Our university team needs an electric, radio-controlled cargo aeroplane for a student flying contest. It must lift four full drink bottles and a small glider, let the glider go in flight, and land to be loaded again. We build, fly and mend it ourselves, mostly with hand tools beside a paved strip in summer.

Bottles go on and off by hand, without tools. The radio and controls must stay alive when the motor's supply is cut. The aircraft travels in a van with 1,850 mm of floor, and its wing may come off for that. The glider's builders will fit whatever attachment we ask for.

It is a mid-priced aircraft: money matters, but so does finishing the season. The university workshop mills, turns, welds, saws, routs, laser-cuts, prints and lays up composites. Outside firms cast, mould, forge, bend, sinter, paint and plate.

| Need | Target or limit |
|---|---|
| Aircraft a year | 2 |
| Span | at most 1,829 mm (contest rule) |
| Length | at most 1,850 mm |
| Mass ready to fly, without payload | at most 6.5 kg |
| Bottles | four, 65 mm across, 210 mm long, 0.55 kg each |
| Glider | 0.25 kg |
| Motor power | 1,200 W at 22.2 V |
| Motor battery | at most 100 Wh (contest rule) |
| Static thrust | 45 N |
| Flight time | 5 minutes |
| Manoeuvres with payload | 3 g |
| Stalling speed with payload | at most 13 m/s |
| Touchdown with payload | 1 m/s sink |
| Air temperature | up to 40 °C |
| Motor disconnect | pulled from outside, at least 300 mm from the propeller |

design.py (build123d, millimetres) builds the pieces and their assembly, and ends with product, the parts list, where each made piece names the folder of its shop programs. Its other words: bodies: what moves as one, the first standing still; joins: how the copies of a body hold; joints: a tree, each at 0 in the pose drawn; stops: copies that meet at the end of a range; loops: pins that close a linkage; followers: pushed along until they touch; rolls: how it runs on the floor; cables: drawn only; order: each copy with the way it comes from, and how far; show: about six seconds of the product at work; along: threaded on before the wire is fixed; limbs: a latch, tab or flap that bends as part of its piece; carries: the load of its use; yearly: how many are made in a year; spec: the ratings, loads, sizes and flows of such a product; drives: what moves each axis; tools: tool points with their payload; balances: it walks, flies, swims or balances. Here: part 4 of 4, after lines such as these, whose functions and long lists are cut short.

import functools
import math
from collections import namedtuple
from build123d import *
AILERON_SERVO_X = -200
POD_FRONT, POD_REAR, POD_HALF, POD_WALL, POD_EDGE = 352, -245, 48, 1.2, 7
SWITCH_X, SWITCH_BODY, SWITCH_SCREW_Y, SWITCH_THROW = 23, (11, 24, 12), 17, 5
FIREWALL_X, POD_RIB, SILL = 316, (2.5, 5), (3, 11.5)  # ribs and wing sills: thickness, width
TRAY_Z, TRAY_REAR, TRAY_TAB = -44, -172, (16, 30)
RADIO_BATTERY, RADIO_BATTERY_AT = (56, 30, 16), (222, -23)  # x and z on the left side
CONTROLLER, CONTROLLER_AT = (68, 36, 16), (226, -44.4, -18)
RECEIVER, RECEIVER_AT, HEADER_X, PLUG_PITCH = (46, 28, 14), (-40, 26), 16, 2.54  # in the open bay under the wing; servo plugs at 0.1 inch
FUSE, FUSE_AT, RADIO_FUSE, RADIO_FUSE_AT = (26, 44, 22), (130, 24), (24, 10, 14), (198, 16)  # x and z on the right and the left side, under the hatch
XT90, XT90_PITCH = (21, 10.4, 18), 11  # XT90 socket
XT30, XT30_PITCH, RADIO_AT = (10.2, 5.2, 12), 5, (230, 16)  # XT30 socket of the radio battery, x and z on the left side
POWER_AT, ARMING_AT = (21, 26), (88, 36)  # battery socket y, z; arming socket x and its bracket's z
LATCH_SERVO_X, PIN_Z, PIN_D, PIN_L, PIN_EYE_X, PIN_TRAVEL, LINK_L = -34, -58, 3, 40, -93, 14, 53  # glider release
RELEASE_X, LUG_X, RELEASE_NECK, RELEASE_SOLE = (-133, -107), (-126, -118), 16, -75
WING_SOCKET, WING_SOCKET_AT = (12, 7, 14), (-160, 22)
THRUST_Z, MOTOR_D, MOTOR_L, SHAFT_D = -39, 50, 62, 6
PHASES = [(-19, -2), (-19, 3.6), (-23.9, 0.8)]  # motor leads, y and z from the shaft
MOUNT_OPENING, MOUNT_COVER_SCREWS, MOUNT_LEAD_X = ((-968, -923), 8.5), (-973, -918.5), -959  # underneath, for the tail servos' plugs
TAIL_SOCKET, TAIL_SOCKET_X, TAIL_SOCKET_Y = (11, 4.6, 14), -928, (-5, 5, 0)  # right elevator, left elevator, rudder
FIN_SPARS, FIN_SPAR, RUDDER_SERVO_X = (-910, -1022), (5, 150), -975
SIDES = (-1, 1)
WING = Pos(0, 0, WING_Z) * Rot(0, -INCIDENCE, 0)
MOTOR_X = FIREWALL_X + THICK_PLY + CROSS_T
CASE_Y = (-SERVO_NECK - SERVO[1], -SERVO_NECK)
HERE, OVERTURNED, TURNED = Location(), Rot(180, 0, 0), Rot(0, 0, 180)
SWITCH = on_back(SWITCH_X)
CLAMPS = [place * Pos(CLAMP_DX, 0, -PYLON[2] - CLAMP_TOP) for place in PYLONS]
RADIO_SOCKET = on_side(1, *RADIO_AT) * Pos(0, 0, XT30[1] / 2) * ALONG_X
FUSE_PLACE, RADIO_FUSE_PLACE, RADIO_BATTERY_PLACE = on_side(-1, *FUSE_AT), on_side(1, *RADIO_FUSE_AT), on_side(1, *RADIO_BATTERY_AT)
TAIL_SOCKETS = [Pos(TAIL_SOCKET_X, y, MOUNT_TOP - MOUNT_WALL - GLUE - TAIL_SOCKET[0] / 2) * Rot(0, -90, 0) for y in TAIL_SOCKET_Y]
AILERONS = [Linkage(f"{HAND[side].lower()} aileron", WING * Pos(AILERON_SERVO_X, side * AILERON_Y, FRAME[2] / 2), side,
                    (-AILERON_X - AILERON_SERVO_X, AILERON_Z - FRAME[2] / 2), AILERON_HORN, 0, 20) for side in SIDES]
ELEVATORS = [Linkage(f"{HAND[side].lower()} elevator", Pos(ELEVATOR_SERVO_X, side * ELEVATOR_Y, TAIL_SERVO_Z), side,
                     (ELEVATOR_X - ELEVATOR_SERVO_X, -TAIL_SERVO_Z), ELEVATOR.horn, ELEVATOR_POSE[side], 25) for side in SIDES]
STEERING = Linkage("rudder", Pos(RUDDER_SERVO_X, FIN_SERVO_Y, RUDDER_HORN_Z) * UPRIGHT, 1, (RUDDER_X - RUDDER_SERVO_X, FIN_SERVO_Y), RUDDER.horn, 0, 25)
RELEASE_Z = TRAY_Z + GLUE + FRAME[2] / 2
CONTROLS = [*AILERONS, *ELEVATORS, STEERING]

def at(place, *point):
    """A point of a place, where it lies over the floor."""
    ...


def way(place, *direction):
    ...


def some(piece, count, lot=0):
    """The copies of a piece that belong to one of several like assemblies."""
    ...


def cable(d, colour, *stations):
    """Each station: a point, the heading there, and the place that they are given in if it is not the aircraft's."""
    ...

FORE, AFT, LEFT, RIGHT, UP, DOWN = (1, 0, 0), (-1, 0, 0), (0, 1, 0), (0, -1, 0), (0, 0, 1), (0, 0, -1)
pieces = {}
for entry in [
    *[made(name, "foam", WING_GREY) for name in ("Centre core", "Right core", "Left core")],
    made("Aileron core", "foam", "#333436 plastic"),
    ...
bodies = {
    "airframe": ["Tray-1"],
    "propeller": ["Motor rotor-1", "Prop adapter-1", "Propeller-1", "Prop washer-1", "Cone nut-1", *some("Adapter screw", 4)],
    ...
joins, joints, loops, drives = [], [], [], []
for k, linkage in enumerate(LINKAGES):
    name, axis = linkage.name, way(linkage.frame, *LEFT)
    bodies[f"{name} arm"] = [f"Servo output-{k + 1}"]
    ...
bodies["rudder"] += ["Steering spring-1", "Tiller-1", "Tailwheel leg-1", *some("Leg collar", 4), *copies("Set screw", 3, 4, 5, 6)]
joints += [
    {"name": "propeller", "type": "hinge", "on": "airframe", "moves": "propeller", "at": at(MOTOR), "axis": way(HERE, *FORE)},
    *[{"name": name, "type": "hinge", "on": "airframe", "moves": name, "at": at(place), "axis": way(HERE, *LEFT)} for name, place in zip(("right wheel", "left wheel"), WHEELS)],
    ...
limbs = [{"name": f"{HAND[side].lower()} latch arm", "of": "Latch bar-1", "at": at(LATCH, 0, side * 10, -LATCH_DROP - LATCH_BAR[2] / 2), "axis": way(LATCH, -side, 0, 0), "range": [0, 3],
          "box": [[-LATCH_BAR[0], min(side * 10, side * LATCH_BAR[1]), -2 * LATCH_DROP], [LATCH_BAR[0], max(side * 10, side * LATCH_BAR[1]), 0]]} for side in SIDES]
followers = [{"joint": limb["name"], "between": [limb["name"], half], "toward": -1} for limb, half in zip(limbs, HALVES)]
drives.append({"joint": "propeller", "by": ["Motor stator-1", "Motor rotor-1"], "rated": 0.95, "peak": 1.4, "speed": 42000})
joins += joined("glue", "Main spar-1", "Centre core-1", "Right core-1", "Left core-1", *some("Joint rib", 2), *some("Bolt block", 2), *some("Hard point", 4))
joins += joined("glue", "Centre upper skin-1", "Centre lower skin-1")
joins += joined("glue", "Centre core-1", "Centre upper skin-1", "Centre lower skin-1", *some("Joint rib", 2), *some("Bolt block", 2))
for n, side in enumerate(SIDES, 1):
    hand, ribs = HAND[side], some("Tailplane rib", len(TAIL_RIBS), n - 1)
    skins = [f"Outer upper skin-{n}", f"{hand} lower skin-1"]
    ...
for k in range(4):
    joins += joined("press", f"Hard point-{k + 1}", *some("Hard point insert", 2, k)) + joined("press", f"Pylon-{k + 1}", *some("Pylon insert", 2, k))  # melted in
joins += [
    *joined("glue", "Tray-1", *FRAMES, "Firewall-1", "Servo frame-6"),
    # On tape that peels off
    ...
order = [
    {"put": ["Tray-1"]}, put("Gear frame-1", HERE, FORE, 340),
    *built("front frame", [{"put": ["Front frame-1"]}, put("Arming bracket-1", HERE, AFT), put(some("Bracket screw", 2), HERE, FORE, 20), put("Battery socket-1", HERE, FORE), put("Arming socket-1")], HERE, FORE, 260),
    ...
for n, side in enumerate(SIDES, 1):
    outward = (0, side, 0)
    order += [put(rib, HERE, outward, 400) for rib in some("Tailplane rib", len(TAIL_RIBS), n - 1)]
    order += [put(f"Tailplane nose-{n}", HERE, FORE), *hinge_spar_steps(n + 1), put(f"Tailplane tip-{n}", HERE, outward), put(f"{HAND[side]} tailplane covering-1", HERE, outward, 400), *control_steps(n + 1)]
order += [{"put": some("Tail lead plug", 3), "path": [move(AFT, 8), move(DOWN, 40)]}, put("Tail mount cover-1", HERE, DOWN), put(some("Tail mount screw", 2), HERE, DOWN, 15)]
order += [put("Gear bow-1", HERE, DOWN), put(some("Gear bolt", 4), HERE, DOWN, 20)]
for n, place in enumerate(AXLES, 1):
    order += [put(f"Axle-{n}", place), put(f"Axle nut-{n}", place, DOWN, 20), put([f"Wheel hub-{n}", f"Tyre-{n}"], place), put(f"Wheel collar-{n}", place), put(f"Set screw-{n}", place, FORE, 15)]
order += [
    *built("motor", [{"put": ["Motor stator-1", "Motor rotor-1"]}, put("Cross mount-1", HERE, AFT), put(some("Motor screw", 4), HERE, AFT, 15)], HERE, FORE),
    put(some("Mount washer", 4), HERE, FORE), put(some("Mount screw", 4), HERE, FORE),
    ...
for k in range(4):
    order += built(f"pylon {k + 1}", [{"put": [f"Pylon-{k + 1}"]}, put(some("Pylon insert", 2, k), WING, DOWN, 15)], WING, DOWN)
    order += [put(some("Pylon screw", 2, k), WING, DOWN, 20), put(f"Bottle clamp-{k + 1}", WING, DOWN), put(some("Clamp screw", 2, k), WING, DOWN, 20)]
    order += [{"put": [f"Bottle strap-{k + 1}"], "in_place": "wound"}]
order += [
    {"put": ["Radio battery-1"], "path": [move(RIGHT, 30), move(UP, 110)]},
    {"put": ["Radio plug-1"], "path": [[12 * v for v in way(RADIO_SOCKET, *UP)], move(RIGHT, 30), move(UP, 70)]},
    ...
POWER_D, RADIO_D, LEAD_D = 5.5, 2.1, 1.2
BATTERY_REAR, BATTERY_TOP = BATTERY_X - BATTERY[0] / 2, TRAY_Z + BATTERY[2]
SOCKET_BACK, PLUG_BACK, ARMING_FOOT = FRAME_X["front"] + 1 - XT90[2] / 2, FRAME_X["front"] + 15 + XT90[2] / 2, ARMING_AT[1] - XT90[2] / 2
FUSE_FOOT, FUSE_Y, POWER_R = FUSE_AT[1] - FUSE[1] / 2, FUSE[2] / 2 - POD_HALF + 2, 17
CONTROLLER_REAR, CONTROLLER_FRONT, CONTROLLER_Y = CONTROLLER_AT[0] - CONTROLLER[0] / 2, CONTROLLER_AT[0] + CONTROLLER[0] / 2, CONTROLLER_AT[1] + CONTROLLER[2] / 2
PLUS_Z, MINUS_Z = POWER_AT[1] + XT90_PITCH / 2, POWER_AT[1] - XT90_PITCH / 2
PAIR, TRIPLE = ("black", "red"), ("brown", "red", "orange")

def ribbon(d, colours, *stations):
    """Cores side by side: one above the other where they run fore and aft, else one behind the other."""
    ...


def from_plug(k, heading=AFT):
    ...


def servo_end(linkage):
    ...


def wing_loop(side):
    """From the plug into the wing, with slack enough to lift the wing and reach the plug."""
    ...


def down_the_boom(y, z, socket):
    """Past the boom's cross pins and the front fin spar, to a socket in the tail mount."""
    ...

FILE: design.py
def from_tail_plug(socket):
    return tuple((socket * Pos(0, 0, TAIL_SOCKET[2] + 8)).position), AFT


cables = [
    # The pack's leads leave its top at the rear end, far from the firewall's screws.
    *[cable(POWER_D, colour, ((BATTERY_REAR + dx, POWER_AT[0] - 2 * POWER_R, BATTERY_TOP), UP), ((BATTERY_REAR + 30, POWER_AT[0] - 2 * POWER_R, z), FORE),
            ((BATTERY_REAR + 30 + POWER_R, POWER_AT[0] - POWER_R, z), LEFT), ((BATTERY_REAR + 30, POWER_AT[0], z), AFT), ((PLUG_BACK, POWER_AT[0], z), AFT))
      for colour, dx, z in (("red", 6, PLUS_Z), ("black", 13, MINUS_Z))],
    cable(POWER_D, "red", ((SOCKET_BACK, POWER_AT[0], PLUS_Z), AFT), ((80, POWER_AT[0], PLUS_Z), AFT), ((58, 14, 8), (0, -0.5, -1)), ((82, -16, -22), (1, -0.8, 0)), ((110, -31, -20), FORE),
          ((FUSE_AT[0] + 6, FUSE_Y, FUSE_FOOT), UP)),
    cable(POWER_D, "red", ((FUSE_AT[0] - 6, FUSE_Y + 6, FUSE_FOOT), DOWN), ((106, -24, -13), (-1, 0.6, 0)), ((ARMING_AT[0], -XT90_PITCH / 2, ARMING_FOOT), UP)),
    cable(POWER_D, "red", ((ARMING_AT[0], XT90_PITCH / 2, ARMING_FOOT), DOWN), ((92, -2, -16), (0.5, -0.6, -1)), ((116, -28, -29), (1, -0.4, 0)), ((152, -33, -17), (1, 0, 0.5)), ((CONTROLLER_REAR, CONTROLLER_Y, -8), FORE)),
    cable(POWER_D, "black", ((SOCKET_BACK, POWER_AT[0], MINUS_Z), AFT), ((78, 19, -4), DOWN), ((96, -8, -35), (0.7, -1, 0)), ((122, -29, -36), (1, -0.3, 0)), ((CONTROLLER_REAR, CONTROLLER_Y, -29), FORE)),
    *[cable(POWER_D, colour, ((CONTROLLER_FRONT, CONTROLLER_Y, CONTROLLER_AT[2] + rise), FORE), ((FIREWALL_X - 20, y - 9, THRUST_Z + z + 2), (1, 0.4, -0.2)), ((MOTOR_X, y, THRUST_Z + z), FORE))
      for colour, rise, (y, z) in zip(("red", "yellow", "black"), (-13, 3, -5), PHASES)],
    *ribbon(RADIO_D, PAIR, ((RADIO_BATTERY_AT[0] + RADIO_BATTERY[0] / 2, 37, -14), FORE), ((263, 39, 1), UP), ((0, 0, XT30[2] / 2 + 8), DOWN, RADIO_SOCKET)),
    cable(RADIO_D, "red", ((0, XT30_PITCH / 2, -XT30[2] / 2), DOWN, RADIO_SOCKET), ((RADIO_FUSE[0] / 2, XT30_PITCH / 2, 4), AFT, RADIO_FUSE_PLACE)),
    cable(RADIO_D, "red", ((-RADIO_FUSE[0] / 2, 0, 4), AFT, RADIO_FUSE_PLACE), ((160, 42, 5), AFT), ((111, 33, 1), AFT), ((50, 28, 12), (-1, -0.3, 0.5)), ((-1, -6, -SWITCH_BODY[2]), UP, SWITCH)),
    cable(RADIO_D, "black", ((0, -XT30_PITCH / 2, -XT30[2] / 2), DOWN, RADIO_SOCKET), ((205, 42, 5), AFT), ((160, 42, 2.5), AFT), ((111, 33, -1.5), AFT), ((50, 28, 9.5), (-1, -0.3, 0.5)),
          ((1, -6, -SWITCH_BODY[2]), UP, SWITCH)),
    *ribbon(RADIO_D, PAIR, ((0, 6, -SWITCH_BODY[2]), DOWN, SWITCH), ((0, 14, -14), (-0.6, 0.2, -1)), ((RECEIVER_AT[0] + RECEIVER[0] / 2, RECEIVER_AT[1] - 8, TRAY_Z + 8), AFT)),
    *ribbon(LEAD_D, TRIPLE, *from_plug(3, FORE), ((30, -8, -8), (1, -0.8, 0)), ((111, -36, -8), FORE), ((150, -40, -21), FORE), ((CONTROLLER_REAR, CONTROLLER_Y, CONTROLLER_AT[2]), FORE)),

    *ribbon(LEAD_D, TRIPLE, from_plug(0)[0], ((LATCH_SERVO_X + 8, 4, -12), RIGHT), ((LATCH_SERVO_X, -44, -32), DOWN), ((LATCH_SERVO_X, CASE_Y[0], RELEASE_Z), LEFT)),
    *[core for k, side in zip((1, 6), SIDES) for core in ribbon(
        LEAD_D, TRIPLE, *from_plug(k), *[((x, side * WING_SOCKET_AT[1], z), AFT) for x, z in ((-64, -25), (-130, -32), (WING_SOCKET_AT[0] + WING_SOCKET[0] / 2, -37))])],
    *[core for c in AILERONS for core in ribbon(LEAD_D, TRIPLE, *wing_loop(c.hand), ((AILERON_SERVO_X, 28 * c.hand, 6), (0, c.hand, 0), WING), *servo_end(c))],
    *[core for k, y, z, socket in zip((2, 4, 5), (-5, 5, 5), (6, 6, -6), TAIL_SOCKETS) for core in ribbon(LEAD_D, TRIPLE, *from_plug(k), *down_the_boom(y, z, socket))],
    *[core for c, socket in zip(ELEVATORS, TAIL_SOCKETS) for core in ribbon(
        LEAD_D, TRIPLE, from_tail_plug(socket), ((MOUNT_LEAD_X, 13 * c.hand, 3), (0, c.hand, 0)), ((MOUNT_LEAD_X + 5, 50 * c.hand, -2), (0.2, c.hand, 0)), *servo_end(c))],
    *ribbon(LEAD_D, TRIPLE, from_tail_plug(TAIL_SOCKETS[2]), ((RUDDER_SERVO_X + 8, 0, 7.5), AFT), servo_end(STEERING)[1]),
    # The antennas end free, taped to the side and to the tray at right angles to each other.
    cable(1.2, "grey", ((RECEIVER_AT[0] + RECEIVER[0] / 2, 35, -35), FORE), ((-6, POD_HALF - 2, -20), UP), ((-6, POD_HALF - 2, 21), UP)),
    cable(1.2, "grey", ((RECEIVER_AT[0] + RECEIVER[0] / 2, 28, -35), FORE), ((20, 28, TRAY_Z + 1), FORE), ((55, 28, TRAY_Z + 1), FORE)),
]

NEUTRAL = {c.name: -c.pose for c in CONTROLS}
product = {
    "name": "Student competition cargo and glider-carrier aircraft",
    "yearly": 2,
    "balances": True,
    "pieces": pieces,
    "bodies": bodies,
    "joins": joins,
    "joints": joints,
    "loops": loops,
    "limbs": limbs,
    "followers": followers,
    "stops": [{"joint": "hatch latch", "at": angle, "between": ["Latch bar-1", "Hatch-1"]} for angle in (0, 90)],
    "drives": drives,
    "rolls": {"along": [0, -1, 0], "wheels": [["right wheel", "Tyre-1"], ["left wheel", "Tyre-2"], ["tailwheel", "Tailwheel-1"]]},
    "tools": [*[{"on": f"Bottle clamp-{n}", "at": at(place), "payload_kg": 0.55} for n, place in enumerate(CLAMPS, 1)],
              {"on": "Release housing-1", "at": at(HERE, sum(LUG_X) / 2, 0, PIN_Z), "payload_kg": 0.25}],
    "carries": [{"on": some("Bottle clamp", 4), "newtons": 22}, {"on": ["Release pin-1"], "newtons": 2.5}],
    "cables": cables,
    "order": order,
    "show": [
        {"move": {**NEUTRAL, "right aileron": 20, "left aileron": -20, "rudder": 25}, "seconds": 0.8},
        {"move": {"right aileron": -20, "left aileron": 20, "rudder": -25, **{c.name: -25 - c.pose for c in ELEVATORS}}, "seconds": 1},
        {"move": {**NEUTRAL, "propeller": 720}, "seconds": 0.8},
        {"move": {"propeller": 3600, "roll": 500, **{c.name: 25 - c.pose for c in ELEVATORS}}, "seconds": 2, "steady": True},
        {"move": {**NEUTRAL, "propeller": 4680, "roll": 700, "glider release": PIN_TRAVEL}, "seconds": 0.8, "steady": True},
        {"move": {"propeller": 5040, "roll": 750, "glider release": 0}, "seconds": 0.6},
    ],
    "spec": {
        "grams": 5200,
        "volts": 22.2, "watts": 1200,
        "loads": [{"on": "Propeller-1", "newtons": 45, "way": way(HERE, *FORE)}, {"on": "Bottle clamp-2", "newtons": 16, "way": way(HERE, *DOWN)}],  # full thrust; a full bottle at 3 g
    },
}
